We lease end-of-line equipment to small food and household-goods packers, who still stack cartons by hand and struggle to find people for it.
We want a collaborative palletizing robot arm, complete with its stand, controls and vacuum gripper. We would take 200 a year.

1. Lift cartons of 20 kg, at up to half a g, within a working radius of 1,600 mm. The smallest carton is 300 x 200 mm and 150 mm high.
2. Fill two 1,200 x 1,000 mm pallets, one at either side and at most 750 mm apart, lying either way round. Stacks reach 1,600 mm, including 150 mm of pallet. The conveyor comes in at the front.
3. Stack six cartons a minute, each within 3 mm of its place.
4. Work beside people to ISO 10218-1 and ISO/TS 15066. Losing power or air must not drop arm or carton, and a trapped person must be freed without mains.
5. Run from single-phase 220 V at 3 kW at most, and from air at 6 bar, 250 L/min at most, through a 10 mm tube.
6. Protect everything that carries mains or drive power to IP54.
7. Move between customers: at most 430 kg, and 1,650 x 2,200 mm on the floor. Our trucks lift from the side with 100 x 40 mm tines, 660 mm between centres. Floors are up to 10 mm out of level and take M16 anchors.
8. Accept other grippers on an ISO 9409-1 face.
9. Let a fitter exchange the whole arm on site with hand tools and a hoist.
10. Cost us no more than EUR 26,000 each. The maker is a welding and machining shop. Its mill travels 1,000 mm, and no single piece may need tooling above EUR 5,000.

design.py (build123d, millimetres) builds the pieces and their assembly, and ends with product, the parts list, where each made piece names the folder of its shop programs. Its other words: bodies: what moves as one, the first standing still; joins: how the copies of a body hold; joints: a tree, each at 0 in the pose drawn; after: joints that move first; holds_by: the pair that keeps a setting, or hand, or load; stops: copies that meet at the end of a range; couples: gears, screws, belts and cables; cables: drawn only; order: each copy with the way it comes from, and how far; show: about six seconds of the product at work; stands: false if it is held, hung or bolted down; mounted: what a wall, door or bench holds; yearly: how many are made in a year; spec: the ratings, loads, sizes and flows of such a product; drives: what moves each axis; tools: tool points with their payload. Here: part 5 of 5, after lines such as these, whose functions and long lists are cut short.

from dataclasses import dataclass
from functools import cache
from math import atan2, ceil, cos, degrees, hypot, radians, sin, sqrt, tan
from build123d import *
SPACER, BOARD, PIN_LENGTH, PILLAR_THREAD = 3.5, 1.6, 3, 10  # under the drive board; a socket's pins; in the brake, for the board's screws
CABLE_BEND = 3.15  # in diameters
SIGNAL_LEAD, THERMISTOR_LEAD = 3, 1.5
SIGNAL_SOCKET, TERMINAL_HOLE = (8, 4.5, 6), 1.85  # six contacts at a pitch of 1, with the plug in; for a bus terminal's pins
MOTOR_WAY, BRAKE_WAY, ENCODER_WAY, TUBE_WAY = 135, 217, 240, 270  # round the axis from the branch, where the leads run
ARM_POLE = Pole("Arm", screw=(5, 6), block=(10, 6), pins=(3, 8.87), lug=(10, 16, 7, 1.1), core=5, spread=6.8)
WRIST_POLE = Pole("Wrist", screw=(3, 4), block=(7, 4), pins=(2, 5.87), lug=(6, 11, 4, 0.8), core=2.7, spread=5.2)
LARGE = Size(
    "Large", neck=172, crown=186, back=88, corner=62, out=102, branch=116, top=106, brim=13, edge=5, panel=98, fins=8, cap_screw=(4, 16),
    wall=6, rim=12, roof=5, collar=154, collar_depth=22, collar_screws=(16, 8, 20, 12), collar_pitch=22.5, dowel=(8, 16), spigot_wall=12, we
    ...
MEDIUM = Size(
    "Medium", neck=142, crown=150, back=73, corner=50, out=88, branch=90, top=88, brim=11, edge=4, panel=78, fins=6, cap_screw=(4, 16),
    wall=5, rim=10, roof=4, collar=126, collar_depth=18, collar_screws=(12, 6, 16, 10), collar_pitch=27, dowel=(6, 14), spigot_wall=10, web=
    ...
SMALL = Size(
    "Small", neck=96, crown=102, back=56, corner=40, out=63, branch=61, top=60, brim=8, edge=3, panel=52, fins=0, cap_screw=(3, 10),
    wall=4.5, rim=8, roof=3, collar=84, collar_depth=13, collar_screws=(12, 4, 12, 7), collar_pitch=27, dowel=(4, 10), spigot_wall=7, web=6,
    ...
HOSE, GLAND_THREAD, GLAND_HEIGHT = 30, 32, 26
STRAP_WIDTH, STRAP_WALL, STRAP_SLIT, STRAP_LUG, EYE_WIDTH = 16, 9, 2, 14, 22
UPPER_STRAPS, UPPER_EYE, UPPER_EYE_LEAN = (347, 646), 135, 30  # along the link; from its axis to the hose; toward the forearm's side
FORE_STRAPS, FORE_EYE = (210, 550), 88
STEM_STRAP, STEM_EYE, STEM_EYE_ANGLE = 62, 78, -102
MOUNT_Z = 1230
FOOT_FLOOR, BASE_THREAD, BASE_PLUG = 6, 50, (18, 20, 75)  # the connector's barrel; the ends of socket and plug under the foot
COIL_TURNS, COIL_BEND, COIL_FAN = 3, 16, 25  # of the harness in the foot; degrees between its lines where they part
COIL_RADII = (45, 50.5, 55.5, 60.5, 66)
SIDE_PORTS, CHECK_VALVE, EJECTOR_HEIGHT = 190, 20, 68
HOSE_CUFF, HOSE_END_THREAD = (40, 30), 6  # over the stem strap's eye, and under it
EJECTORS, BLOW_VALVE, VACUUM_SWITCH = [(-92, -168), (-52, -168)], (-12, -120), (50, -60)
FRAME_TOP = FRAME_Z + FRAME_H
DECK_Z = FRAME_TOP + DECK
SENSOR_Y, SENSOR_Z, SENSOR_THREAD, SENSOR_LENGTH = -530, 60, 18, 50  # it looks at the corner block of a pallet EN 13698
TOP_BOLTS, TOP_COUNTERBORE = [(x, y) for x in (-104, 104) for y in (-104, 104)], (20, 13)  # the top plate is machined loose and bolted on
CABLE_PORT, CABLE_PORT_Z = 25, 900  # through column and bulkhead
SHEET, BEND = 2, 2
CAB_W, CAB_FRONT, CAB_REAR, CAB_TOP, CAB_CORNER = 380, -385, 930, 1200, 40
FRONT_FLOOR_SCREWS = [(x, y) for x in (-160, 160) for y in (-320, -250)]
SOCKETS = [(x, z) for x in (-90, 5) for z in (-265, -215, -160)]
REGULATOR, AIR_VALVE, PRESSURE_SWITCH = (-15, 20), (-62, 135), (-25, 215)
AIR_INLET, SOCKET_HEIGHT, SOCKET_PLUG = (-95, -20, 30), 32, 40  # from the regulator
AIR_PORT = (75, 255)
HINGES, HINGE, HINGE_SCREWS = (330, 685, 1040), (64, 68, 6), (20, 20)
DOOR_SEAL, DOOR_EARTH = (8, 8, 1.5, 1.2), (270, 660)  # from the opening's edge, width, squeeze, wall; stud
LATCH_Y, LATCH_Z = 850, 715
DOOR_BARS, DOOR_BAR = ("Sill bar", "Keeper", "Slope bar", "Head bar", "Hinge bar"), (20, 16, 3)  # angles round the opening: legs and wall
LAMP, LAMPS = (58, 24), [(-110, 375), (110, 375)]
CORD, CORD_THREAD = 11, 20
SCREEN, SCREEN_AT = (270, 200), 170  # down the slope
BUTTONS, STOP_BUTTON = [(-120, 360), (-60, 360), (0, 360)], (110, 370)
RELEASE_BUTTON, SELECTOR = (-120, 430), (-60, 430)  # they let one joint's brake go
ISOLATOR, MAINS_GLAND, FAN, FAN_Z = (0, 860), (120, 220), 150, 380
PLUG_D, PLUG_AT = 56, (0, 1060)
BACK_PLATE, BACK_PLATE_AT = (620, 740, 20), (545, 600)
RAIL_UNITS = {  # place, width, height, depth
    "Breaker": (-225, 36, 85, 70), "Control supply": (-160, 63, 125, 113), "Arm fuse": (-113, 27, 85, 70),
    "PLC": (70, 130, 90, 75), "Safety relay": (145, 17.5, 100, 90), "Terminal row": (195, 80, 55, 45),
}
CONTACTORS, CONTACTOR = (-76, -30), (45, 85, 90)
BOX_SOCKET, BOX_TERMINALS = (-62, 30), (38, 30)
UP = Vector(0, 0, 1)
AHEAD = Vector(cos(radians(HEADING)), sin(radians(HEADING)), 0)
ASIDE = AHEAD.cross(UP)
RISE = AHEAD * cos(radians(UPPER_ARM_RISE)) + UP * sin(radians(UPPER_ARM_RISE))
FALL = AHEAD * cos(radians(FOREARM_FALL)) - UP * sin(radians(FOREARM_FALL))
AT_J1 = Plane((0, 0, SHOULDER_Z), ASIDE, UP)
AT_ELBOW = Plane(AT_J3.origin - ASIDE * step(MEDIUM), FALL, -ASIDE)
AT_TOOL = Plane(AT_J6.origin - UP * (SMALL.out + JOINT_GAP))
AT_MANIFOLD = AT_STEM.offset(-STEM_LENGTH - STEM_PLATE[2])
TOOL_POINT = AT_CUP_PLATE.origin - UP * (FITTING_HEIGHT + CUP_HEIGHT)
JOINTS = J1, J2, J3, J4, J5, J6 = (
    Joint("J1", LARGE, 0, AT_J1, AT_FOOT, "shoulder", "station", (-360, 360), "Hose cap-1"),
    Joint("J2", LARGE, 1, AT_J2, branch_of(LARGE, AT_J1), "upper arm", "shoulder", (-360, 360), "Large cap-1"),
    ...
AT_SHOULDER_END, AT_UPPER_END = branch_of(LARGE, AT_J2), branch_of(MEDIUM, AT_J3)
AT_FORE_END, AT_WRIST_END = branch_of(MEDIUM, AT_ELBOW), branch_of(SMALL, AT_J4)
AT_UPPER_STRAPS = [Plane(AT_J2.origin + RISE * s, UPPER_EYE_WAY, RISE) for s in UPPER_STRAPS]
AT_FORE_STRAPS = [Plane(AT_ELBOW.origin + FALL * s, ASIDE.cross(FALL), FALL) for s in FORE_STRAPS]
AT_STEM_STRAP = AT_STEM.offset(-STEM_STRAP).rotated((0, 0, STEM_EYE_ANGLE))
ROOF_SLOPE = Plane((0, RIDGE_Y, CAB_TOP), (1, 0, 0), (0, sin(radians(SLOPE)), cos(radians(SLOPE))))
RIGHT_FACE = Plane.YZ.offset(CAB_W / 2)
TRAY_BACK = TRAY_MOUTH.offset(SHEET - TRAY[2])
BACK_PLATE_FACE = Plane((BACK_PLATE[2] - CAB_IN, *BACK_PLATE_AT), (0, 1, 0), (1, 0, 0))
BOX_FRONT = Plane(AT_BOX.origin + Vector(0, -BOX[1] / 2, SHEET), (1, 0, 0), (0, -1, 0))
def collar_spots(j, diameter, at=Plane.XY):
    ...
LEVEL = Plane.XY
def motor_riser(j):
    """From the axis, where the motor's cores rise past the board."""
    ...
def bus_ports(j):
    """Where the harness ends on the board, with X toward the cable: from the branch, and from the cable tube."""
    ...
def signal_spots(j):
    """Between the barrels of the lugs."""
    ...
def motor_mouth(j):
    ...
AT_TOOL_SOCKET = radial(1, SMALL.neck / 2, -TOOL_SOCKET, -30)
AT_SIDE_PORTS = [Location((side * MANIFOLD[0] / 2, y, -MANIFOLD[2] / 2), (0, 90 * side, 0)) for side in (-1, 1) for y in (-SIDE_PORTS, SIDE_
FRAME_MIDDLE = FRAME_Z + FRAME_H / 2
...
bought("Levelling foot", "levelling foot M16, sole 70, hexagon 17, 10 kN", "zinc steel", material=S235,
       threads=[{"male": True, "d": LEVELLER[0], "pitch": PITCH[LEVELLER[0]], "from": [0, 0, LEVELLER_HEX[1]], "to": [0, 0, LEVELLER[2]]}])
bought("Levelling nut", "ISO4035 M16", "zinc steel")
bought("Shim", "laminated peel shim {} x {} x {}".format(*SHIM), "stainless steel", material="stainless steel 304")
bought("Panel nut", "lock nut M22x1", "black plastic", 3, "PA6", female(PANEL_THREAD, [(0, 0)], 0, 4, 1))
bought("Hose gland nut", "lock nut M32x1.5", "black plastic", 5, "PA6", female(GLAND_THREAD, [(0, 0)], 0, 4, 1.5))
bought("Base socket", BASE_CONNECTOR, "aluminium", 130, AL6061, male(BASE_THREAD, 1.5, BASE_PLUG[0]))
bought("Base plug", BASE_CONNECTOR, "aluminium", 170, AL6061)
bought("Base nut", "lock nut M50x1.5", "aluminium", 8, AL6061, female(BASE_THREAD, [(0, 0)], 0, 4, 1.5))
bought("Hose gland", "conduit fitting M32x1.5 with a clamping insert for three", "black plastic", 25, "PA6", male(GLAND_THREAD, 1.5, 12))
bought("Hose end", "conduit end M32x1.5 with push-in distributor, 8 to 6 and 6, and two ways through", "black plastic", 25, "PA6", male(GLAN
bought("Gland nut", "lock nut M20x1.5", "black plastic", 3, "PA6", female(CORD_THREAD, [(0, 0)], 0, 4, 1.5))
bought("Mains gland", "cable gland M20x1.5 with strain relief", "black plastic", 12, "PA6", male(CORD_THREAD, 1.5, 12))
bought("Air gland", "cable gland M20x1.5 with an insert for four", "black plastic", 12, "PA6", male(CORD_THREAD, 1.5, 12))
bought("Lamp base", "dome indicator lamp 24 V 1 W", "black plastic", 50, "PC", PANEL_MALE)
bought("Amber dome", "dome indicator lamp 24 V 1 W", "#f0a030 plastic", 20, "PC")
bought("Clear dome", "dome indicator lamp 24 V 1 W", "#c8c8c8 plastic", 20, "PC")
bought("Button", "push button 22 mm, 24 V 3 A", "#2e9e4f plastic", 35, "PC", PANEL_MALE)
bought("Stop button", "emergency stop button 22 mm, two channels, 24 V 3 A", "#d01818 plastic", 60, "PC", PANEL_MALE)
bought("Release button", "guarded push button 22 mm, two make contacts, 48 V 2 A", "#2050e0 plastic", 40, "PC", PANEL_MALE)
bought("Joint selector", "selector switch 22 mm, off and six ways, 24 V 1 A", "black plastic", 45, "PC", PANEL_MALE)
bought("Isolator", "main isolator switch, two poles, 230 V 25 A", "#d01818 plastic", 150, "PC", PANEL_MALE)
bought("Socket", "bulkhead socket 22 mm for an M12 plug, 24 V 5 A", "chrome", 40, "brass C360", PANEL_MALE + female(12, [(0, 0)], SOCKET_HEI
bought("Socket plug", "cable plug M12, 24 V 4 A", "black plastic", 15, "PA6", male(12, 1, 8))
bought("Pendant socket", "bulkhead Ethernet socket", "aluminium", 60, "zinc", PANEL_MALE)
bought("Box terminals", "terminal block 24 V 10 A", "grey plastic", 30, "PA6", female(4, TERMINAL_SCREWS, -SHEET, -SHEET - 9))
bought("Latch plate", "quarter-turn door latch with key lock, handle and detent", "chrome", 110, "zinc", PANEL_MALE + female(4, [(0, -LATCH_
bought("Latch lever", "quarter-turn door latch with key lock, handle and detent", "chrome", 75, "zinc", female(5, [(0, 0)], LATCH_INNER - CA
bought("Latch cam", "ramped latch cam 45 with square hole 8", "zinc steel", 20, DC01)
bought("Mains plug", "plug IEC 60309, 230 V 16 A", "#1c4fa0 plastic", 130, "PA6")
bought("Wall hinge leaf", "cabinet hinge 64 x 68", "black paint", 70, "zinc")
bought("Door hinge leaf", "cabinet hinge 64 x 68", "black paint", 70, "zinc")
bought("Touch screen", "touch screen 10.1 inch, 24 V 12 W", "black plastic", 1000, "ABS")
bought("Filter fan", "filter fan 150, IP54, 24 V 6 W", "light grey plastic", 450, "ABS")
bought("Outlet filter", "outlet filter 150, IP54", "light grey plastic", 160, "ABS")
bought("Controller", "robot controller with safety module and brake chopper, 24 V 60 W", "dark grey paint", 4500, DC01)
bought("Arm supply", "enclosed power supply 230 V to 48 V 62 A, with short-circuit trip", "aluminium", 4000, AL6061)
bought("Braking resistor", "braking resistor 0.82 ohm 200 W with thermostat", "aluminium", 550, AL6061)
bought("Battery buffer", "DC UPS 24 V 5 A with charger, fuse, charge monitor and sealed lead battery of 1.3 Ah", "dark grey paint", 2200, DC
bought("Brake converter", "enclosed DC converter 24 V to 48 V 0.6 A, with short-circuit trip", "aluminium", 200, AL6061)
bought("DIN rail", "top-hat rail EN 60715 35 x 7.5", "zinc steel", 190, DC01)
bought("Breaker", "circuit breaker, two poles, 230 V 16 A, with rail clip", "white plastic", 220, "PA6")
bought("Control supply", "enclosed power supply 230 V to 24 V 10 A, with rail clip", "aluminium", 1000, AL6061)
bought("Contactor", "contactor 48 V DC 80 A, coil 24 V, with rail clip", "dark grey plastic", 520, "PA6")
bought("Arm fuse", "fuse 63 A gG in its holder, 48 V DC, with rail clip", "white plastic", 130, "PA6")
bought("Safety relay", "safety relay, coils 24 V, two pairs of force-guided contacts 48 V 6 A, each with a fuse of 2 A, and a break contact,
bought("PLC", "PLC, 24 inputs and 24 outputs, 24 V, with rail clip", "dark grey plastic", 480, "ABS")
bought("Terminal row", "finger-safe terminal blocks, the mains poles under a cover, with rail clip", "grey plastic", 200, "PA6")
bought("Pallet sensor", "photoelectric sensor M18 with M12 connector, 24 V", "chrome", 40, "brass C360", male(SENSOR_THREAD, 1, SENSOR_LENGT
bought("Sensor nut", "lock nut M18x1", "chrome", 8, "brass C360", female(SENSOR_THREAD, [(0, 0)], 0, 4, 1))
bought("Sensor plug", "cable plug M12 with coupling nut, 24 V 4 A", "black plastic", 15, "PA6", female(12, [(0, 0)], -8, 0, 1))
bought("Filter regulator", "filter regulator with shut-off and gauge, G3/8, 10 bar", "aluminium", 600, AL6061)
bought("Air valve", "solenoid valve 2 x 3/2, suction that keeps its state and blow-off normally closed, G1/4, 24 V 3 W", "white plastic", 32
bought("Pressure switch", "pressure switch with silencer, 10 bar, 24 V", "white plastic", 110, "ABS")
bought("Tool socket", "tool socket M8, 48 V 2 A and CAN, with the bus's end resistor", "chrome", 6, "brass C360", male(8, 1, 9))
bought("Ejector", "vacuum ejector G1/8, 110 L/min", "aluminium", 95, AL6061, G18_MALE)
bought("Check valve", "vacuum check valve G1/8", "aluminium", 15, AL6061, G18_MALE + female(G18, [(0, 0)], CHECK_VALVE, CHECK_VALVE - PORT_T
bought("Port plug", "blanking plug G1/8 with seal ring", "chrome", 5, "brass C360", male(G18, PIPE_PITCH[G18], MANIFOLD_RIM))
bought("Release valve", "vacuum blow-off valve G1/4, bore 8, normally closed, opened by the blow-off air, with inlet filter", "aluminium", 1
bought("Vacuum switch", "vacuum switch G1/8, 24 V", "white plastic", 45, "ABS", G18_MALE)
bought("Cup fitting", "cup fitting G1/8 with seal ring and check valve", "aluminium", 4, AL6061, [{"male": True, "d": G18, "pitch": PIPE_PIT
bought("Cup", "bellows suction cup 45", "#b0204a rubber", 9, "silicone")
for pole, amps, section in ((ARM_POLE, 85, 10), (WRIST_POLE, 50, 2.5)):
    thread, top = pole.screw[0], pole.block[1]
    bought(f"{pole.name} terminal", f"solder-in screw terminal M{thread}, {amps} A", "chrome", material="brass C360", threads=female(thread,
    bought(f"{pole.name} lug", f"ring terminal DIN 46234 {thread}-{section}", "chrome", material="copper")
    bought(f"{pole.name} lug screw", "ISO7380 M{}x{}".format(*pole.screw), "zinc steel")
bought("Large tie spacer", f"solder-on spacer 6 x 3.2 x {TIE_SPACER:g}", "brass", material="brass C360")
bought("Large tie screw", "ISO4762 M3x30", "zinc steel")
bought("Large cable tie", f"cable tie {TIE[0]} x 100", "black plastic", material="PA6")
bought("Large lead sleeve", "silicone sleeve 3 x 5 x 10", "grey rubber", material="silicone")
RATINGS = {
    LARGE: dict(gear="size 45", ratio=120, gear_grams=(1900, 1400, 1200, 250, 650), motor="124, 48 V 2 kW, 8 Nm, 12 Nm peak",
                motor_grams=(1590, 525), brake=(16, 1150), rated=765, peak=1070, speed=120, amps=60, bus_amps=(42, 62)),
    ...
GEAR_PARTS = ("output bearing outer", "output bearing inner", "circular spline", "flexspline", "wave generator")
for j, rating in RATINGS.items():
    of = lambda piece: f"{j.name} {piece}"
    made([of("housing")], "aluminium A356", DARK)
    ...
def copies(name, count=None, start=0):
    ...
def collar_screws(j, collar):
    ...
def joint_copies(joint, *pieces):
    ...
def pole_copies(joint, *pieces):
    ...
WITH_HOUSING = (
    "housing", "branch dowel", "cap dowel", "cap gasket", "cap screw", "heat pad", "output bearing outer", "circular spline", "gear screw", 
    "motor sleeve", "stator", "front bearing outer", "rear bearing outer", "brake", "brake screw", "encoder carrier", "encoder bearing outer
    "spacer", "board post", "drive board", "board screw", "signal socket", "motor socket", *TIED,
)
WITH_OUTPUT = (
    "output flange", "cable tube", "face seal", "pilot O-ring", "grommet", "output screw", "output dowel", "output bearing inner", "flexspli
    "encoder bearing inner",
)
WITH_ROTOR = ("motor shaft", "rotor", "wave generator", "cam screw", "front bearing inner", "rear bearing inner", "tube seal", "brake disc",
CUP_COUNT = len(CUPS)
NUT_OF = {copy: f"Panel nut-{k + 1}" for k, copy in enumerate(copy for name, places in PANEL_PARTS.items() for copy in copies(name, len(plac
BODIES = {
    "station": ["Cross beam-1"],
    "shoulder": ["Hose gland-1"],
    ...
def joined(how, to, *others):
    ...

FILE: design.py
JOINS = [
    # MAG fillet welds; the deck is stitched
    *joined("weld", "Cross beam-1", *copies("Side rail", 2), *copies("Beam cap", 2), *copies("Levelling post", 2)),
    *joined("weld", "Rear member-1", *copies("Side rail", 2), *copies("Rear cap", 2), *copies("Levelling post", 2, 4)),
    *joined("weld", "Side rail-1", *copies("Cross member", 2), "Rail floor-1", "Deck-1"),
    *joined("weld", "Side rail-2", *copies("Cross member", 2), "Rail floor-2", "Deck-1"),
    *[[post, floor, "weld"] for post, floor in zip(copies("Levelling post", 2, 2), copies("Rail floor", 2))],
    *joined("weld", "Column pad-1", *copies("Cross member", 2)),
    *joined("weld", "Column-1", "Column foot-1", "Column head-1"),
    # TIG; the rear cabinet's outer seams are closed all along, the rest is stitched. Floor seams are dressed flush.
    *joined("weld", "Front cover-1", "Front lid-1", "Front floor-1", "Backing strip-1", "Backing strip-4"),
    *joined("weld", "Right wall-1", "Roof-1", "Bulkhead-1", "Cabinet floor-1", "Backing strip-2", *[f"{bar}-1" for bar in DOOR_BARS]),
    *[[f"{bar}-1", f"{DOOR_BARS[k - 1]}-1", "weld"] for k, bar in enumerate(DOOR_BARS)],
    *joined("weld", "Left wall-1", "Roof-1", "Bulkhead-1", "Cabinet floor-1", "Back plate-1", "Backing strip-3"),
    *joined("weld", "Air tray-1", "Tray frame-1"),
    *joined("clamp", "DIN rail-1", *[f"{name}-1" for name in RAIL_UNITS], *copies("Contactor", 2)),
    *[[nut, carrier, "press"] for carrier, nuts in NUTS_IN.items() for nut in nuts],
    *joined("glue", "Door-1", "Door seal-1"),
    *joined("press", "Door-1", "Earth stud-2"),
    *joined("press", "Back plate-1", "Earth stud-1"),
    *joined("press", "Bulkhead-1", *copies("Bulkhead grommet", 3)),
    *joined("press", "Column-1", *copies("Column grommet", 2)),
    *joined("press", "Cross member-1", *copies("Frame grommet", 2)),
    *joined("press", "Cross member-2", *copies("Frame grommet", 2, 2)),
    *[[grommet, rail, "press"] for grommet, rail in zip(copies("Rail grommet", 2), copies("Side rail", 2))],
    *joined("press", "Deck-1", "Deck grommet-1"),
    *joined("press", "Front lid-1", "Lid grommet-1"),
    *[[dowel, carrier, "press"] for name, (_, carrier, places) in DOWELS.items() for dowel in copies(name, len(places))],
    *joined("glue", "Upper arm tube-1", "Shoulder tube end-1", "Upper tube end-1"),
    *joined("glue", "Forearm tube-1", "Forearm tube end-1", "Wrist tube end-1"),
    *joined("glue", "Manifold-1", "Manifold lid-1"),
    *joined("clamp", "Upper arm tube-1", *copies("Upper arm strap", 2)),
    *joined("clamp", "Forearm tube-1", *copies("Forearm strap", 2)),
    *joined("clamp", "Stem-1", "Stem strap-1"),
    *[[cup, fitting, "press"] for cup, fitting in zip(copies("Cup", CUP_COUNT), copies("Cup fitting", CUP_COUNT))],
]
JOINT_JOINS = (
    ("stator", "motor sleeve", "glue"), ("rotor", "motor shaft", "glue"), ("rear bearing outer", "motor sleeve", "glue"),
    ("front bearing inner", "motor shaft", "press"), ("rear bearing inner", "motor shaft", "press"), ("front bearing outer", "front plate", "glue"),
    ("encoder bearing outer", "encoder carrier", "glue"), ("encoder bearing inner", "output encoder", "press"), ("cable tube", "output flange", "press"),
    ("shaft seal", "front plate", "press"), ("tube seal", "wave generator", "press"), ("face seal", "output flange", "press"),
    ("branch dowel", "housing", "press"), ("gear dowel", "motor sleeve", "press"), ("output dowel", "output flange", "press"),
)
HINGES_OF_ARM, COUPLES, DRIVES = [], [], []
for joint, before, after in zip(JOINTS, list(BODIES), list(BODIES)[1:]):
    rating, rotor, c = RATINGS[joint.size], f"{joint.name} rotor", joint.copy
    BODIES[joint.housing_body] += [joint.cap, *joint_copies(joint, *WITH_HOUSING), *pole_copies(joint, "terminal", "lug", "lug screw")]
    BODIES[joint.output_body] += joint_copies(joint, *WITH_OUTPUT) + collar_screws(joint.size, joint.collar)
    BODIES[rotor] = joint_copies(joint, *WITH_ROTOR)
    JOINS += [[c(a), c(b), how] for a, b, how in JOINT_JOINS]
    JOINS += [[grommet, c(seat), "press"] for grommet, seat in zip(joint_copies(joint, "grommet"), ("cable tube", "output flange"))]
    JOINS += joined("press", c("housing"), *joint_copies(joint, "cap dowel"))
    JOINS += joined("glue", joint.cap, *joint_copies(joint, "heat pad"))
    JOINS += joined("glue", c("drive board"), *joint_copies(joint, "board post"))
    JOINS += joined("solder", c("drive board"), *joint_copies(joint, "signal socket", "motor socket", "spacer", "tie spacer"), *pole_copies(joint, "terminal"))
    if ties := joint_copies(joint, "cable tie"):
        JOINS += joined("tie", c("tie bar"), *ties) + joined("tie", c("lead sleeve"), ties[1])
    line = {"type": "hinge", "at": joint.at.origin + joint.at.z_dir * joint.size.z_out, "axis": joint.at.z_dir}
    HINGES_OF_ARM += [{"name": joint.name, "on": before, "moves": after, "range": joint.range, **line}, {"name": rotor, "on": joint.housing_body, "moves": rotor, **line}]
    ratio = rating["ratio"] * (1 if joint.housing_body == after else -1)
    COUPLES.append({"follows": rotor, "drive": joint.name, "ratio": ratio, "between": [c("wave generator"), c("flexspline")], "unit": True})
    DRIVES.append({"joint": joint.name, "by": [c("stator"), c("rotor")], "brake": True, **{key: rating[key] for key in ("rated", "peak", "speed")}})

# ---------------------------------------------------------------- order of assembly

X, Y = Vector(1, 0, 0), Vector(0, 1, 0)


def put(names, way=None, travel=0):
    names = [names] if isinstance(names, str) else names
    return {"put": names, "from": way, "travel": travel} if way is not None else {"put": names}


def one_by_one(names, way, travel):
    return [put(name, way, travel) for name in names]


def group(name, *steps):
    return {"group": name, "steps": list(steps)}


def outward(place):
    return Plane(place).z_dir


def driven(names, places, travel=40):
    """Screws, each along its own axis; those that point the same way go in one step."""
    ways = {}
    for name, place in zip(names, places):
        ways.setdefault(tuple(round(v, 6) for v in outward(place)), []).append(name)
    return [put(some, way, travel) for way, some in ways.items()]


def screwed(name, count=None, start=0, travel=40):
    return driven(copies(name, count, start), SCREWS[name][3][start:], travel)


def lined(name):
    places = GROMMETS[name][2]
    return driven(copies(name, len(places)), places, 15)


def pinned(name):
    places = DOWELS[name][2]
    return driven(copies(name, len(places)), places, 25)


def nutted(carrier, *steps):
    """A piece with its nuts in, as a group of its name."""
    nuts = NUTS_IN[carrier]
    return group(carrier.replace("-", " "), put(carrier), *driven(nuts, nuts.values(), 25), *steps)


def collar_screwed(j, collar):
    return driven(collar_screws(j, collar), collar_spots(j, j.neck, collar))


def panel_fitted(*names):
    """Each from outside, its nut from behind."""
    steps = []
    for name in names:
        piece, _, number = name.rpartition("-")
        way = outward(PANEL_PARTS[piece][int(number) - 1])
        steps += [put(name, way, 60), put(NUT_OF[name], -way, 55)]
    return steps


def joint_built(joint):
    """The cartridge is built aside and goes into the housing from its output end; brake, encoders and board follow from the rear, and come off the same way."""
    name, rear, back, c = joint.name, joint.at.z_dir, -joint.at.x_dir, lambda *pieces: joint_copies(joint, *pieces)
    far = 2 * (joint.size.out + joint.size.top)
    return [
        group(f"{name} rotor", put(c("motor shaft")), put(c("rotor"), -rear, far), put(c("front bearing inner", "front bearing outer"), -rear, far),
              put(c("rear bearing inner", "rear bearing outer"), rear, far)),
        group(f"{name} cam", put(c("wave generator")), put(c("tube seal"), -rear, far)),
        group(f"{name} cartridge", put(c("motor sleeve")),
              *one_by_one([c("gear dowel"), c("stator"), f"@{name} rotor", c("front plate"), c("shaft seal"), c("plate O-ring"), f"@{name} cam", c("cam screw")], -rear, far)),
        group(f"{name} output", put(c("output flange")), *one_by_one([c("output dowel"), c("cable tube"), c("face seal"), c("pilot O-ring")], rear, far), put(c("grommet")[1], -rear, far)),
        group(f"{name} encoder", put(c("encoder carrier")), *one_by_one([c("encoder bearing inner", "encoder bearing outer"), c("encoder reader"), c("output encoder")], rear, far)),
        group(f"{name} board", put(c("drive board")), put(c("signal socket", "motor socket", "tie spacer") + pole_copies(joint, "terminal"), rear, 20), put(c("spacer", "board post"), -rear, 20)),
        group(name, put(c("housing")), put(c("branch dowel"), joint.at.y_dir, 25), put(c("cap dowel"), rear, 25),
              *one_by_one([f"@{name} cartridge", c(*GEAR_PARTS[:4]), c("gear screw"), f"@{name} output", c("output screw")], -rear, far),
              *one_by_one([c("brake", "brake disc"), c("motor encoder")], rear, far), put(c("motor set screw"), back, far),
              *one_by_one([c("brake screw"), f"@{name} encoder"], rear, far), put(c("output set screw"), back, far),
              *one_by_one([c("grommet")[0], f"@{name} board", *c("tie bar"), c("board screw", "tie screw")], rear, far)),
    ]


def wired(joint):
    """Once the harness is threaded, its lugs are screwed down and its lines tied."""
    steps = one_by_one([pole_copies(joint, "lug"), pole_copies(joint, "lug screw"), *joint_copies(joint, "lead sleeve")], joint.at.z_dir, 40)
    return steps + [{"put": [tie], "in_place": "tied"} for tie in joint_copies(joint, "cable tie")]


def capped(joint):
    cap, (gasket, pads, cap_screws) = joint.cap, (joint_copies(joint, piece) for piece in ("cap gasket", "heat pad", "cap screw"))
    aside = [group(f"{joint.name} cap", put(cap), put(pads, -joint.at.z_dir, 50))] if pads else []
    return aside + one_by_one([gasket, f"@{joint.name} cap" if pads else cap, cap_screws], joint.at.z_dir, 70)


def sensor_fitted(k):
    """It is set and plugged on its plate, and goes into the rail from outside."""
    way = outward(AT_SENSORS[k - 1])
    return [group(f"sensor {k}", put(f"Sensor plate-{k}"), *one_by_one([f"Pallet sensor-{k}", f"Sensor nut-{k}", f"Sensor plug-{k}"], -way, 60)), put(f"@sensor {k}", way, 90)]


def strapped(strap, number, along, travel):
    screw = SCREWS["Strap screw"][3][number]
    return [put(strap, along, travel), put(f"Strap screw-{number + 1}", outward(screw), 30), put(f"Strap nut-{number + 1}", -outward(screw), 15)]


def tube_built(name, ends, along, number):
    straps = copies(f"{name} strap", 2)
    return group(name, put(f"{name} tube-1"), *strapped(straps[0], 2 * number, -along, 400), *strapped(straps[1], 2 * number + 1, along, 400),
                 put(ends[0], -along, 60), put(ends[1], along, 60), *screwed("Tube screw", 8, 8 * number))


ORDER = [
    # Base; its rivet nuts are set after coating
    put("Cross beam-1"), put(copies("Side rail", 2), Y, 100), put(copies("Rail floor", 2), -UP, 20),
    put(copies("Cross member", 2), UP, 130), put("Rear member-1", Y, 100), put("Column pad-1", UP, 30),
    put(["Beam cap-1", "Rear cap-1"], -X, 20), put(["Beam cap-2", "Rear cap-2"], X, 20), put(copies("Levelling post", 6), -UP, 130), nutted("Deck-1"), put("@Deck 1", UP, 20),
    *[step for carrier in RIVETED["Tab screw"][1] + RIVETED["Sensor screw"][1] for step in driven(NUTS_IN[carrier], NUTS_IN[carrier].values(), 30)], *lined("Frame grommet"), *lined("Rail grommet"),
    *[step for k in range(1, 7) for step in (group(f"leveller {k}", put(f"Levelling foot-{k}"), put(f"Levelling nut-{k}", UP, 50)), put(f"@leveller {k}", -UP, 50))],
    put(copies("Anchor tab", 2), -Y, 30), put(copies("Anchor tab", 2, 2), Y, 30), *screwed("Tab screw"), put("Link plate-1", -Y, 20), *screwed("Link screw"), *screwed("Link bolt"),
    *sensor_fitted(1), *sensor_fitted(2), *screwed("Sensor screw"),
    group("column", put("Column-1"), put("Column foot-1", -UP, 30), *one_by_one(["Column head-1", copies("Shim", len(TOP_BOLTS)), "Top plate-1"], UP, 30), *screwed("Top bolt", travel=60),
          *lined("Column grommet")),
    put("@column", UP, 50), *screwed("Column bolt", travel=60),
    # Rear cabinet
    *[nutted(carrier) for carrier in ("Left wall-1", "Roof-1", "Front cover-1", "Front lid-1", "Air tray-1", "Box bracket-1", *copies("Backing strip", 4))],
    nutted("Back plate-1", put("Earth stud-1", -X, 20)), nutted("Right wall-1", *one_by_one([f"{bar}-1" for bar in DOOR_BARS], -X, 30), put("@Backing strip 2", -X, 20)),
    group("cabinet", put("@Left wall 1"), put("@Back plate 1", X, 30), put("@Backing strip 3", X, 20), put("@Roof 1", X, 400), put("Cabinet floor-1", -UP, 20), put("Bulkhead-1", X, 400),
          put("@Right wall 1", X, 40), *lined("Bulkhead grommet"),
          *one_by_one(["Controller-1", "Arm supply-1", "Braking resistor-1", "Battery buffer-1", "Brake converter-1"], X, 400), *screwed("Unit screw", travel=400),
          group("rail", put("DIN rail-1"), *one_by_one(["PLC-1", "Safety relay-1", "Terminal row-1"], Y, 400),
                *one_by_one(["Contactor-2", "Contactor-1", "Arm fuse-1", "Control supply-1", "Breaker-1"], -Y, 400)),
          put("@rail", X, 400), *screwed("Rail screw", travel=400), *one_by_one(["Earth lug-1", "Earth nut-1"], X, 400),
          put(["Lamp base-1", "Amber dome-1", "Lamp base-2", "Clear dome-1"], UP, 60), put([NUT_OF[lamp] for lamp in copies("Lamp base", 2)], -UP, 55),
          *panel_fitted(*copies("Button", 3), "Stop button-1", "Release button-1", "Joint selector-1", "Isolator-1"),
          put("Mains gland-1", Y, 30), put("Gland nut-1", -Y, 55), put("Outlet filter-1", -X, 30), *screwed("Vent screw"),
          *screwed("Roof screw"), put("Touch screen-1", ROOF_SLOPE.z_dir, 60), *screwed("Screen screw")),
    put("@cabinet", Y, 900), *screwed("Floor screw", 4), *lined("Deck grommet"),
    # Front cover, whose floor screws are reached through the tray's opening, and column covers
    group("front", put("@Front cover 1"), put("@Front lid 1", UP, 20), put("Front floor-1", -UP, 20), *one_by_one(["@Backing strip 1", "@Backing strip 4"], Y, 60)),
    put("@front", -Y, 400), *screwed("Deck screw"),
    *[{"put": [name], "path": [UP * 120, X * -x, Y * -250]} for name, (x, _) in zip(copies("Floor screw", 4, 4), FRONT_FLOOR_SCREWS)],
    group("air tray", put("@Air tray 1"), put("Tray frame-1", -Y, 20), put(["Filter regulator-1", "Air valve-1", "Pressure switch-1"], -Y, 200), *screwed("Valve screw", travel=200),
          *panel_fitted(*copies("Socket", 6)), put("Air gland-1", -Y, 60), put("Gland nut-2", Y, 55), put(copies("Socket plug", 2), -Y, 200)),
    put("@air tray", -Y, 220), *screwed("Tray screw"), put("Column cover-1", X, 120), put("Column cover-2", -X, 120), *screwed("Cover screw"),
    # Door and black box
    nutted("Door-1", put("Earth stud-2", X, 20), *one_by_one(["Door seal-1", "Earth lug-2", "Earth nut-2"], -X, 30), put(["Latch plate-1", "Latch lever-1"], X, 60), put(NUT_OF["Latch plate-1"], -X, 40),
           *screwed("Escutcheon screw")),
    put("@Door 1", X, 40), *[put([f"Wall hinge leaf-{k}", f"Door hinge leaf-{k}"], X, 20) for k in (1, 2, 3)], *screwed("Hinge screw"),
    *[{"put": [name], "path": [X * -170, UP * (FAN_Z - LATCH_Z), Y * 200]} for name in ("Latch cam-1", "Latch screw-1")],
    put("Filter fan-1", Y, 60), *screwed("Fan screw"), put("Mains plug-1", UP, 20),
    put("@Box bracket 1", UP, 20), *screwed("Bracket screw", travel=80), *lined("Lid grommet"),
    group("box hood", put("Box hood-1"), *panel_fitted("Pendant socket-1"), put("Box terminals-1", -UP, 60), *screwed("Terminal screw")), put("@box hood", UP, 80), *screwed("Hood screw"),
    # Arm and gripper
    group("foot", put("Foot-1"), *pinned("Foot collar dowel"), put(["Base socket-1", "Base plug-1"], -UP, 30), put("Base nut-1", UP, 90)),
    *pinned("Foot dowel"), put("@foot", UP, 90), *screwed("Foot bolt", travel=100),
    group("elbow", put("Elbow piece-1"), *pinned("Elbow dowel")), group("tool flange", put("Tool flange-1"), *pinned("Flange dowel")),
    *[built for joint in JOINTS for built in joint_built(joint)],
    tube_built("Upper arm", ("Shoulder tube end-1", "Upper tube end-1"), RISE, 0), tube_built("Forearm", ("Forearm tube end-1", "Wrist tube end-1"), FALL, 1),
    put("@J1", UP, 60), *collar_screwed(LARGE, J1.collar), put("@J2", ASIDE, 60), *collar_screwed(LARGE, J2.collar),
    put("@Upper arm", RISE, 60), *collar_screwed(LARGE, AT_SHOULDER_END), put("@J3", RISE, 60), *collar_screwed(MEDIUM, AT_UPPER_END),
    put("@elbow", -ASIDE, 60), *collar_screwed(MEDIUM, J3.collar), put("@Forearm", FALL, 60), *collar_screwed(MEDIUM, AT_FORE_END),
    put("@J4", FALL, 60), *collar_screwed(SMALL, AT_WRIST_END), put("@J5", ASIDE, 60), *collar_screwed(SMALL, J4.collar), put("@J6", AHEAD, 60), *collar_screwed(SMALL, J5.collar),
    put("@tool flange", -UP, 60), *collar_screwed(SMALL, J6.collar), put("Tool socket-1", outward(AT_TOOL_SOCKET[0]), 20),
    *[step for joint in JOINTS for step in wired(joint) + capped(joint)], put("Hose gland-1", UP, 30),
    group("stem", put("Stem-1"), *pinned("Tool dowel")), put("@stem", -UP, 20), *screwed("Stem screw", travel=200), *strapped("Stem strap-1", 4, -UP, 130),
    put("Hose end-1", UP, 35), put("Hose gland nut-1", -UP, 15),
    group("stem plate", put("Stem plate-1"), *pinned("Gripper dowel")), put("@stem plate", -UP, 20), *screwed("Stem foot screw"),
    group("gripper", put("Manifold-1"), put("Manifold lid-1", UP, 20), put(["Release valve-1"], UP, 20), put(["Vacuum switch-1", *copies("Check valve", 2)], UP, 20), put(copies("Ejector", 2), UP, 20),
          *driven(copies("Port plug", len(AT_SIDE_PORTS)), AT_SIDE_PORTS, 20), put("Manifold gasket-1", -UP, 20), put("Cup plate-1", -UP, 20),
          *screwed("Cup plate screw"), put(copies("Cup fitting", CUP_COUNT), -UP, 20), put(copies("Cup", CUP_COUNT), -UP, 20)),
    put("@gripper", -UP, 120), *screwed("Manifold screw"),
]

# ---------------------------------------------------------------- cables and tubes

# Rails
#   230 V, 13 A: plug, cord, terminal row, isolator, breaker, both supplies; earth from the terminal row to a stud on the back plate and one on the door.
#   48 V, 62 A: arm supply, fuse of 63 A, two contactors in series, controller with brake chopper and resistor, base connector, then the harness from board to board:
#     2 x 10 mm2 to J3 and, behind a fuse of 30 A on J3's board, 2 x 2.5 mm2 to J6. The controller shares the supply's 3 kW out between the joints, and J1's board can pass it all on.
#     When the motors brake, the chopper switches the resistor across the bus from 54 V on, and is rated for its 66 A.
#     Each core ends in a ring lug on a screw terminal, and the signal lead in a plug of its own; they are threaded one after the other.
#     The cores lie loose beside the signal lead, and bow out in each branch: as a joint turns, they wind round each other.
#     For J1 the lines lie in three loose turns in the foot, with a metre or more between the base socket's clamp and the tie bar or hose gland: 360 degrees a metre at most.
#   GATES and BRAKES, 48 V, 2 A each: from ahead of the contactors, by a fuse and two contacts of the safety relay each, in the signal lead beside the CAN pair.
#     GATES alone feeds the gate drivers and BRAKES alone the brake coils; a motor that is driven backward can feed neither.
#     Each board makes 3.3 V for its processor and encoders, from the bus or from BRAKES.
#   24 V, 10 A: control supply, PLC, screen, fan, lamps, sensors and valves; through the battery buffer, controller and brake converter, for ten minutes without mains.
#   Release, 48 V, 0.6 A: brake converter, release button, the safety relay's break contact, BRAKES.
# Loads and inputs
#   Motors J1, J2 (60 A peak), J3 (30 A), J4 to J6 (15 A): the three half bridges of the joint's board, by three cores of 6, 2.5 and 1 mm2, beside the thermistor's lead.
#   Brakes (48 V, 0.25 A): BRAKES, and the brake switch of the joint's board, by the brake lead. Both encoders of a joint: its board's SPI, by the flat lead.
#   Stop button: two channels into the controller's safety module. The motors brake the arm (IEC 60204-1, category 1); at rest, or after 0.5 s at the latest,
#     the module drops safety relay and contactors by their coil leads: the gates are dead and the brakes closed, whatever a board does. The vacuum stays on.
#   Release button and joint selector: inputs of the controller, for moving the arm without drive power (ISO 10218-1). The button also wakes the buffer.
#     While it is held, the chosen joint's board opens its brake, and closes it whenever the joint runs faster than 5 degrees a second. GATES stays dead.
#   Pallet sensors, pressure switch, vacuum switch, buttons and conveyor sockets: PLC inputs. Lamps, fan and air valve: PLC outputs. Each has its own lead.
#   Screen, pendant socket and box terminals: the controller. Tool socket: CAN, and 48 V behind a fuse of 2 A on J6's board.
# Air, 6 bar, 220 L/min: blue tube, filter regulator, valve, base connector, J1's hollow axis, hose. To grip, the valve feeds both ejectors by the tube of 8;
#   to let go, it sends a pulse down the tube of 4, which opens the release valve to the room and blows into the chamber.
#   Without air, check valves and release valve are shut, and the pressure switch has the arm set its load down.
# Inside the hose run both tubes and the vacuum switch's lead; they are drawn only up to its ends


def on(body, plane, *points):
    return [(body, plane.from_local_coords(point)) for point in points]


def cable(d, corners, finish="black rubber", loose=False):
    """A cable along (body, corner); it bends at its least radius, or, if loose, as widely as the corners allow."""
    points = [point for _, point in corners]
    ways = [(b - a).normalized() for a, b in zip(points, points[1:])]
    rooms = [(b - a).length / (1 if k in (0, len(ways) - 1) else 2) for k, (a, b) in enumerate(zip(points, points[1:]))]
    through = [[*corners[0], ways[0]]]
    for k, ((body, point), a, b) in enumerate(zip(corners[1:], ways, ways[1:])):
        half = radians(a.get_angle(b) / 2)
        reach = min(rooms[k:k + 2]) if loose else CABLE_BEND * d * tan(half)
        crest = point + (b - a).normalized() * reach * tan(half / 2) if half > 0.2 else None
        for spot, way in ((point - a * reach, a), (crest, a + b), (point + b * reach, b)):
            if spot is not None and (spot - through[-1][1]).length > d / 4:
                through.append([body, spot, way.normalized()])
    if (points[-1] - through[-1][1]).length <= d / 4:
        through.pop()
    return {"d": d, "finish": finish, "through": through + [[*corners[-1], ways[-1]]]}


def toward(joint, angle):
    """The plane of a housing with X turned by that angle."""
    return Plane(joint.at.location * Rot(0, 0, angle))


def socket_height(j):
    return j.z_board + BOARD + j.plug_height


def in_row(corners, across):
    return [(body, point, across) for body, point in corners]


def lines_of(corners):
    """The red core, the signal lead and the black core, along (body, corner, from the lead to the red core). Where that is None, the lead runs on alone."""
    cores = [[(body, point + across * side) for body, point, across in corners if across is not None] for side in (1, -1)]
    return cores[0], [corner[:2] for corner in corners], cores[1]


def harness(pole, corners):
    return [cable(d, line, finish) for d, line, finish in zip((pole.core, SIGNAL_LEAD, pole.core), lines_of(corners), ("red rubber", "grey rubber", "black rubber"))]


def from_port(joint, number, across):
    """The signal lead's end in its plug, and the cores' in their lugs."""
    j, body = joint.size, joint.housing_body
    pole, socket, port = j.poles[number], *(Plane(joint.at.location * places[number]) for places in (signal_spots(j), bus_ports(j)))
    return in_row(on(body, socket, (1 - SIGNAL_SOCKET[0] / 2, 0, SIGNAL_SOCKET[2])), None) + in_row(on(body, port, (0, 0, pole.height)), across * pole.spread)


def to_cable_tube(joint):
    """From the board to the mouth of the hollow axis."""
    j, pole, across = joint.size, joint.size.poles[1], joint.at.x_dir
    return from_port(joint, 1, across) + in_row(on(joint.housing_body, joint.at, (0, 0, j.z_board + BOARD + pole.height)), across * (pole.spread if j == LARGE else pole.pitch))

def to_branch(joint):
    """From the board down beside the motor, in a bow, to the axis of the branch."""
    j, pole, body = joint.size, joint.size.poles[0], joint.housing_body
    z, across = j.z_board + BOARD + pole.height, joint.at.y_dir * (1 if j == LARGE else -1)
    bow = on(body, joint.at, (j.drop, 0, 0.68 * z), (j.drop + 0.1 * z, 0, 0.43 * z), (j.drop, 0, 0))
    return from_port(joint, 0, across) + in_row(on(body, joint.at, (j.drop, 0, z)), across * pole.spread) + in_row(bow, across * pole.pitch)


def coiled(line, place, radius):
    """The line with its slack in the foot ahead of it: from the base socket out to a circle, round that, and in again under the cable tube.

    The second half is the first, turned over; place counts from the middle line, and fans the lines out.
    """
    top = AT_BASE_LEADS.to_local_coords(line["through"][0][1])
    start, way = Vector(-top.X, top.Y), (-Y).rotate(Axis.Z, place * COIL_FAN)
    out, left = start + way * COIL_BEND, UP.cross(way)
    hub = out + left * ((radius**2 - out.length**2) / (2 * (radius + out.dot(left))))
    spoke = hub.normalized()
    crest, sweep = (spoke - left).normalized(), 180 * COIL_TURNS - degrees(atan2(spoke.X, -spoke.Y))
    steps, rise = ceil(sweep / 45), top.Z / 2 - COIL_BEND
    half = [
        (start, UP), (out + (UP - way).normalized() * COIL_BEND, UP + way), (out + UP * COIL_BEND, way),
        (hub + crest * (out - hub).length + UP * COIL_BEND, UP.cross(crest)),
    ]
    for k in range(steps + 1):
        ray = spoke.rotate(Axis.Z, sweep * k / steps) * radius
        half.append((ray + UP * (COIL_BEND + rise * k / steps), UP.cross(ray) * radians(sweep) + UP * rise * bool(k)))
    whole = half + [(Vector(-p.X, p.Y, top.Z - p.Z), Vector(t.X, -t.Y, t.Z)) for p, t in half[-2:0:-1]]
    at, origin = AT_BASE_LEADS.from_local_coords, AT_BASE_LEADS.origin
    return {**line, "through": [["station", at(p), (at(t) - origin).normalized()] for p, t in whole] + line["through"]}


def motor_lead(joint, d, y, finish):
    """From the end turns through the sleeve's window, and up past brake and board."""
    j = joint.size
    start, z, riser, mouth = j.stator[0] / 2 - 3, j.z_stack_end + j.stator[3] - 0.5, motor_riser(j), motor_mouth(j)
    way = [(start, y, z), (riser, y, z + riser - start), (riser, y, socket_height(j)), (mouth, y, socket_height(j))]
    return cable(d, on(joint.housing_body, toward(joint, MOTOR_WAY), *way), finish)


def joint_leads(joint):
    j, body = joint.size, joint.housing_body
    pitch, edge, top = j.motor_core + 0.5, j.board / 2 - 1, j.z_board + BOARD + 2
    brake_z, reader_z = j.z_pillars - 4, j.z_reader + BOARD / 2
    return [
        *[motor_lead(joint, j.motor_core, k * pitch, "orange rubber") for k in (-1, 0, 1)],
        motor_lead(joint, THERMISTOR_LEAD, 1.5 * pitch + 1, "white rubber"),
        cable(2, on(body, toward(joint, BRAKE_WAY), (j.brake[0] / 2, 0, brake_z), (edge + 7, 0, brake_z), (edge + 7, 0, top), (edge, 0, top)), "red rubber"),
        cable(1, on(body, toward(joint, ENCODER_WAY), (j.brake_screws[3] / 2 + 4.5, 0, reader_z), (edge + 4, 0, reader_z), (edge + 4, 0, top), (edge, 0, top)), "grey rubber"),
    ]


fixed = lambda *points: on("station", LEVEL, *points)
plate = lambda *points: on("station", BACK_PLATE_FACE, *points)
tray = lambda *points: on("station", TRAY_BACK, *points)
slope = lambda x, y, z: on("station", ROOF_SLOPE, (x, y, z - 55), (x, y, z))
gripper = lambda *points: on("tool", AT_MANIFOLD, *points)
arm = lambda body, *points: on(body, Plane((0, 0, 0), AHEAD, UP), *[(ahead, -aside, z) for ahead, aside, z in points])

TOOL_LEAD = on("tool", Plane(AT_TOOL.location * AT_TOOL_SOCKET[0]), (0, 0, -SMALL.neck / 2), (0, 0, -9))
AT_BASE_LEADS, J1_MOUTH = Plane(UP * (MOUNT_Z + BASE_PLUG[0]), ASIDE, UP), AT_J1.offset(LARGE.z_out - LARGE.web - 2)
J1_LEAD, J1_LINES = (0, -6), [(-3, 5.6), (3, 5.6)]  # in J1's axis, round the ejectors' tube: signal lead; release valve's tube and vacuum switch's lead


def through_j1():
    """The ejectors' tube stands on the axis and turns in its fitting; the other lines have their slack in the foot."""
    red, lead, black = lines_of(in_row(on("station", J1_MOUTH, (0, 0)), ASIDE * ARM_POLE.spread) + to_cable_tube(J1)[::-1])
    lead[:2] = [(body, point + J1_MOUTH.from_local_coords(J1_LEAD) - J1_MOUTH.origin) for body, point in lead[:2]]
    to_hose = lambda d, start, place: cable(d, on("station", start, place) + on("shoulder", AT_HOSE_GLAND, (*place, GLAND_HEIGHT - 6)))
    lines = [
        to_hose(4, J1_MOUTH, J1_LINES[0]), cable(ARM_POLE.core, black), cable(SIGNAL_LEAD, lead, "grey rubber"), cable(ARM_POLE.core, red, "red rubber"), to_hose(4, J1_MOUTH, J1_LINES[1]),
    ]
    return [to_hose(8, AT_BASE_LEADS, (0, 0)), *[coiled(line, 2 - k, radius) for k, (line, radius) in enumerate(zip(lines, COIL_RADII))]]


def column_loop(x, y, far, end):
    """From the height of the column's ports in a loop to the base plug, which so comes out of the column with the foot."""
    low, plug = CABLE_PORT_Z - 180, MOUNT_Z - BASE_PLUG[2]
    return fixed((x, y, CABLE_PORT_Z), (x, y, low), (*far, low), (*far, CABLE_PORT_Z + 80), (*end, plug - 60), (*end, plug))


HARNESS = [
    cable(14, plate((-270, CABLE_PORT_Z - BACK_PLATE_AT[1], 100)) + fixed((-68, 250, CABLE_PORT_Z), (-2.5, 190, CABLE_PORT_Z)) + column_loop(-2.5, 35, (60, -35), (0, 0))),
    *through_j1(),
    *harness(ARM_POLE, to_branch(J1) + to_cable_tube(J2)[::-1]),
    *harness(ARM_POLE, to_branch(J2) + to_branch(J3)[::-1]),
    *harness(WRIST_POLE, to_cable_tube(J3) + [("forearm", AT_ELBOW.origin, AT_ELBOW.y_dir * WRIST_POLE.pitch)] + to_branch(J4)[::-1]),
    *harness(WRIST_POLE, to_cable_tube(J4) + to_branch(J5)[::-1]),
    *harness(WRIST_POLE, to_cable_tube(J5) + to_branch(J6)[::-1]),
    cable(SIGNAL_LEAD, lines_of(to_cable_tube(J6))[1] + TOOL_LEAD, "grey rubber"),
]
MAINS = [
    cable(CORD, fixed((*PLUG_AT, PLUG_D / 2), (-MAINS_GLAND[0], PLUG_AT[1], PLUG_D / 2), (-MAINS_GLAND[0], PLUG_AT[1], MAINS_GLAND[1]), (-MAINS_GLAND[0], 875, MAINS_GLAND[1]))
          + plate((330, -80, 18), (220, -80, 18), (220, -27.5, 18))),
    cable(7, plate((220, 27.5, 18), (220, 255, 18), (220, 255, 168), (335, 255, 168))),
    cable(7, plate((335, 265, 168), (180, 265, 168), (180, 100, 125), (-225, 100, 125), (-225, 100, 30), (-225, 42.5, 30))),
    cable(7, plate((-234, -42.5, 30), (-234, -140, 30))),
    cable(5, plate((-216, -42.5, 30), (-216, -95, 30), (-175, -95, 30), (-175, -62.5, 30))),
    cable(4, plate((190, -27.5, 18), (190, EARTH_STUD[1], 18), (225, EARTH_STUD[1], 2.5), (EARTH_STUD[0] - 5, EARTH_STUD[1], 2.5)), "#9ac020 rubber"),
    cable(4, plate((170, 27.5, 18), (170, 65, 18), (170, 65, 320)) + fixed((160, 235, 670), (160, 235, 860))
          + on("door", Plane(RIGHT_FACE.location * Pos(DOOR_EARTH)), (0, 190, -22), (0, 40, -SHEET - 2.5), (0, 5, -SHEET - 2.5)), "#9ac020 rubber"),
]
POWER = [
    cable(6, plate((-113, -140, 30), (-113, -42.5, 30)), "red rubber"),
    cable(6, plate((-113, 42.5, 30), (-113, 70, 30), (-72, 70, 30), (-72, 42.5, 30)), "red rubber"),
    cable(6, plate((-72, -42.5, 30), (-72, -70, 30), (-32, -70, 30), (-32, -42.5, 30)), "red rubber"),
    cable(6, plate((-32, 42.5, 30), (-32, 130, 30)), "red rubber"),
    cable(6, plate((-199, -140, 50), (-199, 130, 50))),
    cable(3, plate((-108, 42.5, 45), (-108, 90, 45), (-108, 90, 105), (141, 90, 105), (141, 90, 45), (141, 50, 45)), "red rubber"),
    cable(5, plate((30, 170, 50), (148, 170, 50), (148, 50, 50)), "yellow rubber"),
    cable(5, plate((30, 150, 100), (145, 150, 100), (145, -160, 100), (145, -160, 15), (145, -200, 15))),
    cable(5, plate((-135, -62.5, 72), (-135, -110, 80), (20, -308, 85), (80, -308, 85))),
    cable(5, plate((80, -320, 115), (0, -320, 115), (0, 130, 115))),
    cable(4, plate((270, -293, 70), (270, 100, 70), (185, 150, 20), (185, 190, 20))),
    cable(3, plate((175, 280, 20), (175, 315, 20)) + slope(RELEASE_BUTTON[0] - 6, RELEASE_BUTTON[1], -40), "red rubber"),
    cable(3, plate((145, 50, 25), (145, 90, 30), (255, 200, 55)) + slope(RELEASE_BUTTON[0], RELEASE_BUTTON[1] + 6, -40), "red rubber"),
    cable(4, plate((-145, -62.5, 60), (-145, -85, 60), (12, -85, 45), (12, -45, 45))),
    *[cable(3, plate((x, 130, 52), (x, 42.5, 52))) for x in CONTACTORS],
]


def to_front(k):
    """The k-th lead from the PLC through the bulkhead, to behind the air tray."""
    u, x, z = 22 + 6 * k, 124 + 6 * (k % 3), CABLE_PORT_Z - 6 + 6 * (k // 3)
    return plate((u, -45, 35), (u, -110, 35)) + fixed((x, BACK_PLATE_AT[0] + u, 490), (x, 220, z), (x, -130, z))


def to_box(x, *end):
    riser = fixed((x - 130, -140, CABLE_PORT_Z + 10), *[(BOX_PORT[0] + x, BOX_PORT[1], z) for z in (1100, CAB_TOP + SHEET + end[1])])
    return plate((-270, CABLE_PORT_Z - BACK_PLATE_AT[1] + 10, 38 + x)) + riser + on("station", BOX_FRONT, (*end[:2], -55), end)


def to_sensor(side):
    """Under the deck, tied up against it where a fork passes; a bight before the rail lets the sensor be drawn out."""
    x, port, high = 5 * side, FRAME_MIDDLE + MEMBER_PORT_Z, FRAME_TOP - 7
    along = [(500, high), (275, high), (240, port), (-240, port), (-275, high), (-420, high)]
    bight = [(out * side, SENSOR_Y + y, SENSOR_Z) for out, y in ((180, 90), (180, 50), (40, 50), (40, 0))]
    return (plate((95 + x, -45, 45), (95 + x, -130, 45)) + fixed(*[(DECK_PORT[0] + x, DECK_PORT[1], z) for z in (300, high - 13)], *[(x, y, z) for y, z in along], *bight)
            + on("station", Plane(AT_SENSOR_PLUGS[side > 0]), (0, 0, SOCKET_PLUG - 8)))


def through_air_port(x, y):
    return tray((AIR_PORT[0] + x, AIR_PORT[1] + y, -75), (AIR_PORT[0] + x, AIR_PORT[1] + y, 60 + 4 * y))


SIGNALS = [
    cable(5, plate((15, 130, 40), (15, 45, 40)), "green rubber"),
    cable(5, plate((10, 330, 110), (10, 390, 110)) + slope(*STOP_BUTTON, -40), "yellow rubber"),
    cable(5, plate((30, 270, 110), (130, 270, 110)) + slope(*SELECTOR, -40)),
    cable(3, plate((30, 255, 70), (130, 255, 70)) + slope(RELEASE_BUTTON[0] + 6, RELEASE_BUTTON[1], -40)),
    cable(6, plate((-20, 330, 110), (-20, 390, 110)) + slope(0, SCREEN_AT, -36), "green rubber"),
    cable(6, to_box(-5, *BOX_SOCKET, -14), "green rubber"),
    cable(4, to_box(5, *BOX_TERMINALS, -SHEET - 18)),
    *[cable(4, plate((55 + 10 * k, 45, 20), (55 + 10 * k, 440, 20)) + fixed((*lamp, CAB_TOP - 80), (*lamp, CAB_TOP - 14))) for k, lamp in enumerate(LAMPS)],
    *[cable(4, plate((85 + 12 * k, 45, 20), (85 + 12 * k, 300 - 12 * k, 20)) + slope(*button, -40)) for k, button in enumerate(BUTTONS)],
    cable(4, plate((125, -45, 45), (125, -170, 45)) + fixed((50, CAB_REAR - 90, FAN_Z), (50, CAB_REAR - 45, FAN_Z))),
    *[cable(4, to_sensor(side)) for side in (-1, 1)],
    *[cable(3, to_front(k) + tray((*socket, -60 - 4 * k), (*socket, -14))) for k, socket in enumerate(SOCKETS)],
    cable(3, to_front(6) + through_air_port(-4.2, -3) + tray((-20, 170, 70), (*AIR_VALVE, 70), (*AIR_VALVE, 50))),
    cable(3, to_front(7) + through_air_port(4.2, -3) + tray((20, 225, 65), (*PRESSURE_SWITCH, 65), (*PRESSURE_SWITCH, 44))),
    cable(4, to_front(8)[:2] + fixed((40, 560, 490), (8, 220, CABLE_PORT_Z)) + column_loop(8, 62, (70, 62), (12, 6))),
]


def through_eye(body, strap, eye, before, after):
    return on(body, strap, (eye, 0, -before), (eye, 0, after))


HOSE_END = AT_MANIFOLD.to_local_coords(AT_STEM_STRAP.from_local_coords((STEM_EYE, 0, -STRAP_WIDTH / 2)))
from_hose = lambda x, y, drop: gripper(HOSE_END + Vector(x, y, -HOSE_END_THREAD), HOSE_END + Vector(x, y, -HOSE_END_THREAD - drop))
OUTER_HOSE = cable(HOSE, [
    *on("shoulder", AT_HOSE_GLAND, (0, 0, GLAND_HEIGHT), (0, 0, GLAND_HEIGHT + 100)),
    *through_eye("upper arm", AT_UPPER_STRAPS[0], UPPER_EYE, 60, 60), *through_eye("upper arm", AT_UPPER_STRAPS[1], UPPER_EYE, 110, 110),
    *arm("upper arm", (700, 130, 2040)), *arm("forearm", (860, 50, 1990), (855, 40, 1840)),
    *through_eye("forearm", AT_FORE_STRAPS[0], FORE_EYE, 45, 45), *through_eye("forearm", AT_FORE_STRAPS[1], FORE_EYE, 110, 110),
    *arm("wrist 2", (1250, 35, 1250), (1400, 90, 1150), (1425, 262, 1240), (1268, 305, 1248)),
    *on("tool", Plane(AT_HOSE_END), (0, 0, 105), (0, 0, EYE_WIDTH + HOSE_CUFF[1])),
], loose=True)
AIR = [
    cable(10, tray(*[Vector(REGULATOR) + Vector(AIR_INLET) + Vector(0, y) for y in (0, -40)], (-110, -270, 70), (-110, -280, 260))
          + fixed((-200, -540, DECK_Z + 5), (-400, -480, DECK_Z + 5), (-420, -480, 5), (-720, -480, 5)), "#2050e0 plastic"),
    cable(8, tray((REGULATOR[0] + 25, REGULATOR[1], 22), (50, REGULATOR[1], 22), (50, AIR_VALVE[1], 22), (AIR_VALVE[0] + 41, AIR_VALVE[1], 22))),
    cable(4, tray((REGULATOR[0] + 25, REGULATOR[1], 45), (30, REGULATOR[1], 45), (30, PRESSURE_SWITCH[1], 35), (PRESSURE_SWITCH[0] + 17, PRESSURE_SWITCH[1], 35))),
    cable(8, tray((AIR_VALVE[0] - 14, AIR_VALVE[1] + 40, 28), (AIR_VALVE[0] - 14, AIR_PORT[1], 28), (-20, AIR_PORT[1], 75)) + through_air_port(0, 2)[::-1]
          + fixed((-3, -142, CABLE_PORT_Z)) + column_loop(-3, -52, (-60, -20), (-13, 0))),
    cable(4, tray((AIR_VALVE[0] + 14, AIR_VALVE[1] + 40, 28), *[(AIR_VALVE[0] + 14, AIR_PORT[1] - 15, z) for z in (28, 56)]) + through_air_port(0, -4.5)[::-1]
          + fixed((AIR_PORT[0], -132, CABLE_PORT_Z), (4.5, -132, CABLE_PORT_Z)) + column_loop(4.5, -66, (-70, -66), (0, -12))),
    *[cable(6, from_hose(-6, y, 25) + gripper((x - 10, -95 + 2 * y, 90), (x, -125, 122), (x, far, 122), (x, far, CHECK_VALVE + EJECTOR_HEIGHT))) for y, (x, far) in zip((4, -4), EJECTORS)],
    cable(4, from_hose(4, -6, 16) + gripper((25, -95, 100), (15, -125, 105), (*BLOW_VALVE, 105), (*BLOW_VALVE, 78))),
    cable(5, from_hose(6, 4, 21) + gripper((60, -65, 100), (135, VACUUM_SWITCH[1], 85), (135, VACUUM_SWITCH[1], 20), (VACUUM_SWITCH[0] + 15, VACUUM_SWITCH[1], 20)), loose=True),
]
TO_CONVEYOR = [  # its run signal and its box sensor; like the blue tube, they are cut off where they leave the station
    cable(6, tray((*SOCKETS[3], SOCKET_HEIGHT + SOCKET_PLUG), (*SOCKETS[3], 190)) + fixed((-60, -500, DECK_Z + 3), (-120, -570, DECK_Z + 3), (-120, -790, DECK_Z + 3), (-120, -790, 3), (-120, -900, 3))),
    cable(5, tray((*SOCKETS[2], SOCKET_HEIGHT + SOCKET_PLUG), (*SOCKETS[2], 100)) + fixed((-110, -410, 235), (-60, -500, DECK_Z + 9), (30, -580, DECK_Z + 3), (190, -790, DECK_Z + 3), (190, -790, 3), (190, -900, 3))),
]
CABLES = [*HARNESS, *[lead for joint in JOINTS for lead in joint_leads(joint)], *MAINS, *POWER, *SIGNALS, OUTER_HOSE, *AIR, *TO_CONVEYOR]



def pose(turn, lift, fold, twist, tilt=0):
    """Upper arm raised by lift and forearm by fold; J4 makes up for both."""
    return {"J1": turn, "J2": lift, "J3": fold, "J4": lift + fold, "J5": tilt, "J6": twist}


product = {
    "name": "Collaborative palletizing station, 20 kg, 1600 mm",
    "yearly": 200,
    "pieces": PIECES,
    "bodies": BODIES,
    "joins": JOINS,
    "joints": [
        # The ranges are each axis's own; the controller keeps the arm off the station, and within the slack of the hose
        *HINGES_OF_ARM,
        {"name": "door", "type": "hinge", "on": "station", "moves": "door", "at": [CAB_W / 2 + HINGE[2] + 1, HINGE_Y, HINGES[1]], "axis": -UP,
         "range": [0, 120], "after": {"latch": 90}, "holds_by": "hand"},
        {"name": "latch", "type": "hinge", "on": "door", "moves": "latch", "at": [CAB_W / 2, LATCH_Y, LATCH_Z], "axis": X, "range": [0, 90], "holds_by": ["Latch plate-1", "Latch lever-1"]},
    ],
    "stops": [{"joint": "door", "at": 0, "between": ["Door-1", "Keeper-1"]}],
    "couples": COUPLES,
    "drives": DRIVES,
    "tools": [{"on": "Cup plate-1", "at": TOOL_POINT, "payload_kg": 20}],
    "cables": CABLES,
    "order": ORDER,
    "show": [
        {"move": pose(0, 18, -8, 0), "seconds": 1},
        {"move": pose(-105, 22, -14, -15), "seconds": 1.5},
        {"move": pose(-105, 2, -6, -15), "seconds": 0.8},
        {"move": pose(-105, 24, -10, -15, 10), "seconds": 0.8},
        {"move": pose(-200, 10, -4, 160), "seconds": 1.8},
        {"move": pose(0, 18, -8, 0), "seconds": 2},
        {"move": pose(0, 0, 0, 0), "seconds": 1},
    ],
    "stands": False,
    "mounted": copies("Anchor tab", 4),
    "spec": {"grams": 370000, "volts": 220, "watts": 3000, "ip": 54, "loads": [{"on": "Cup plate-1", "newtons": 300, "way": [0, 0, -1]}]},
}
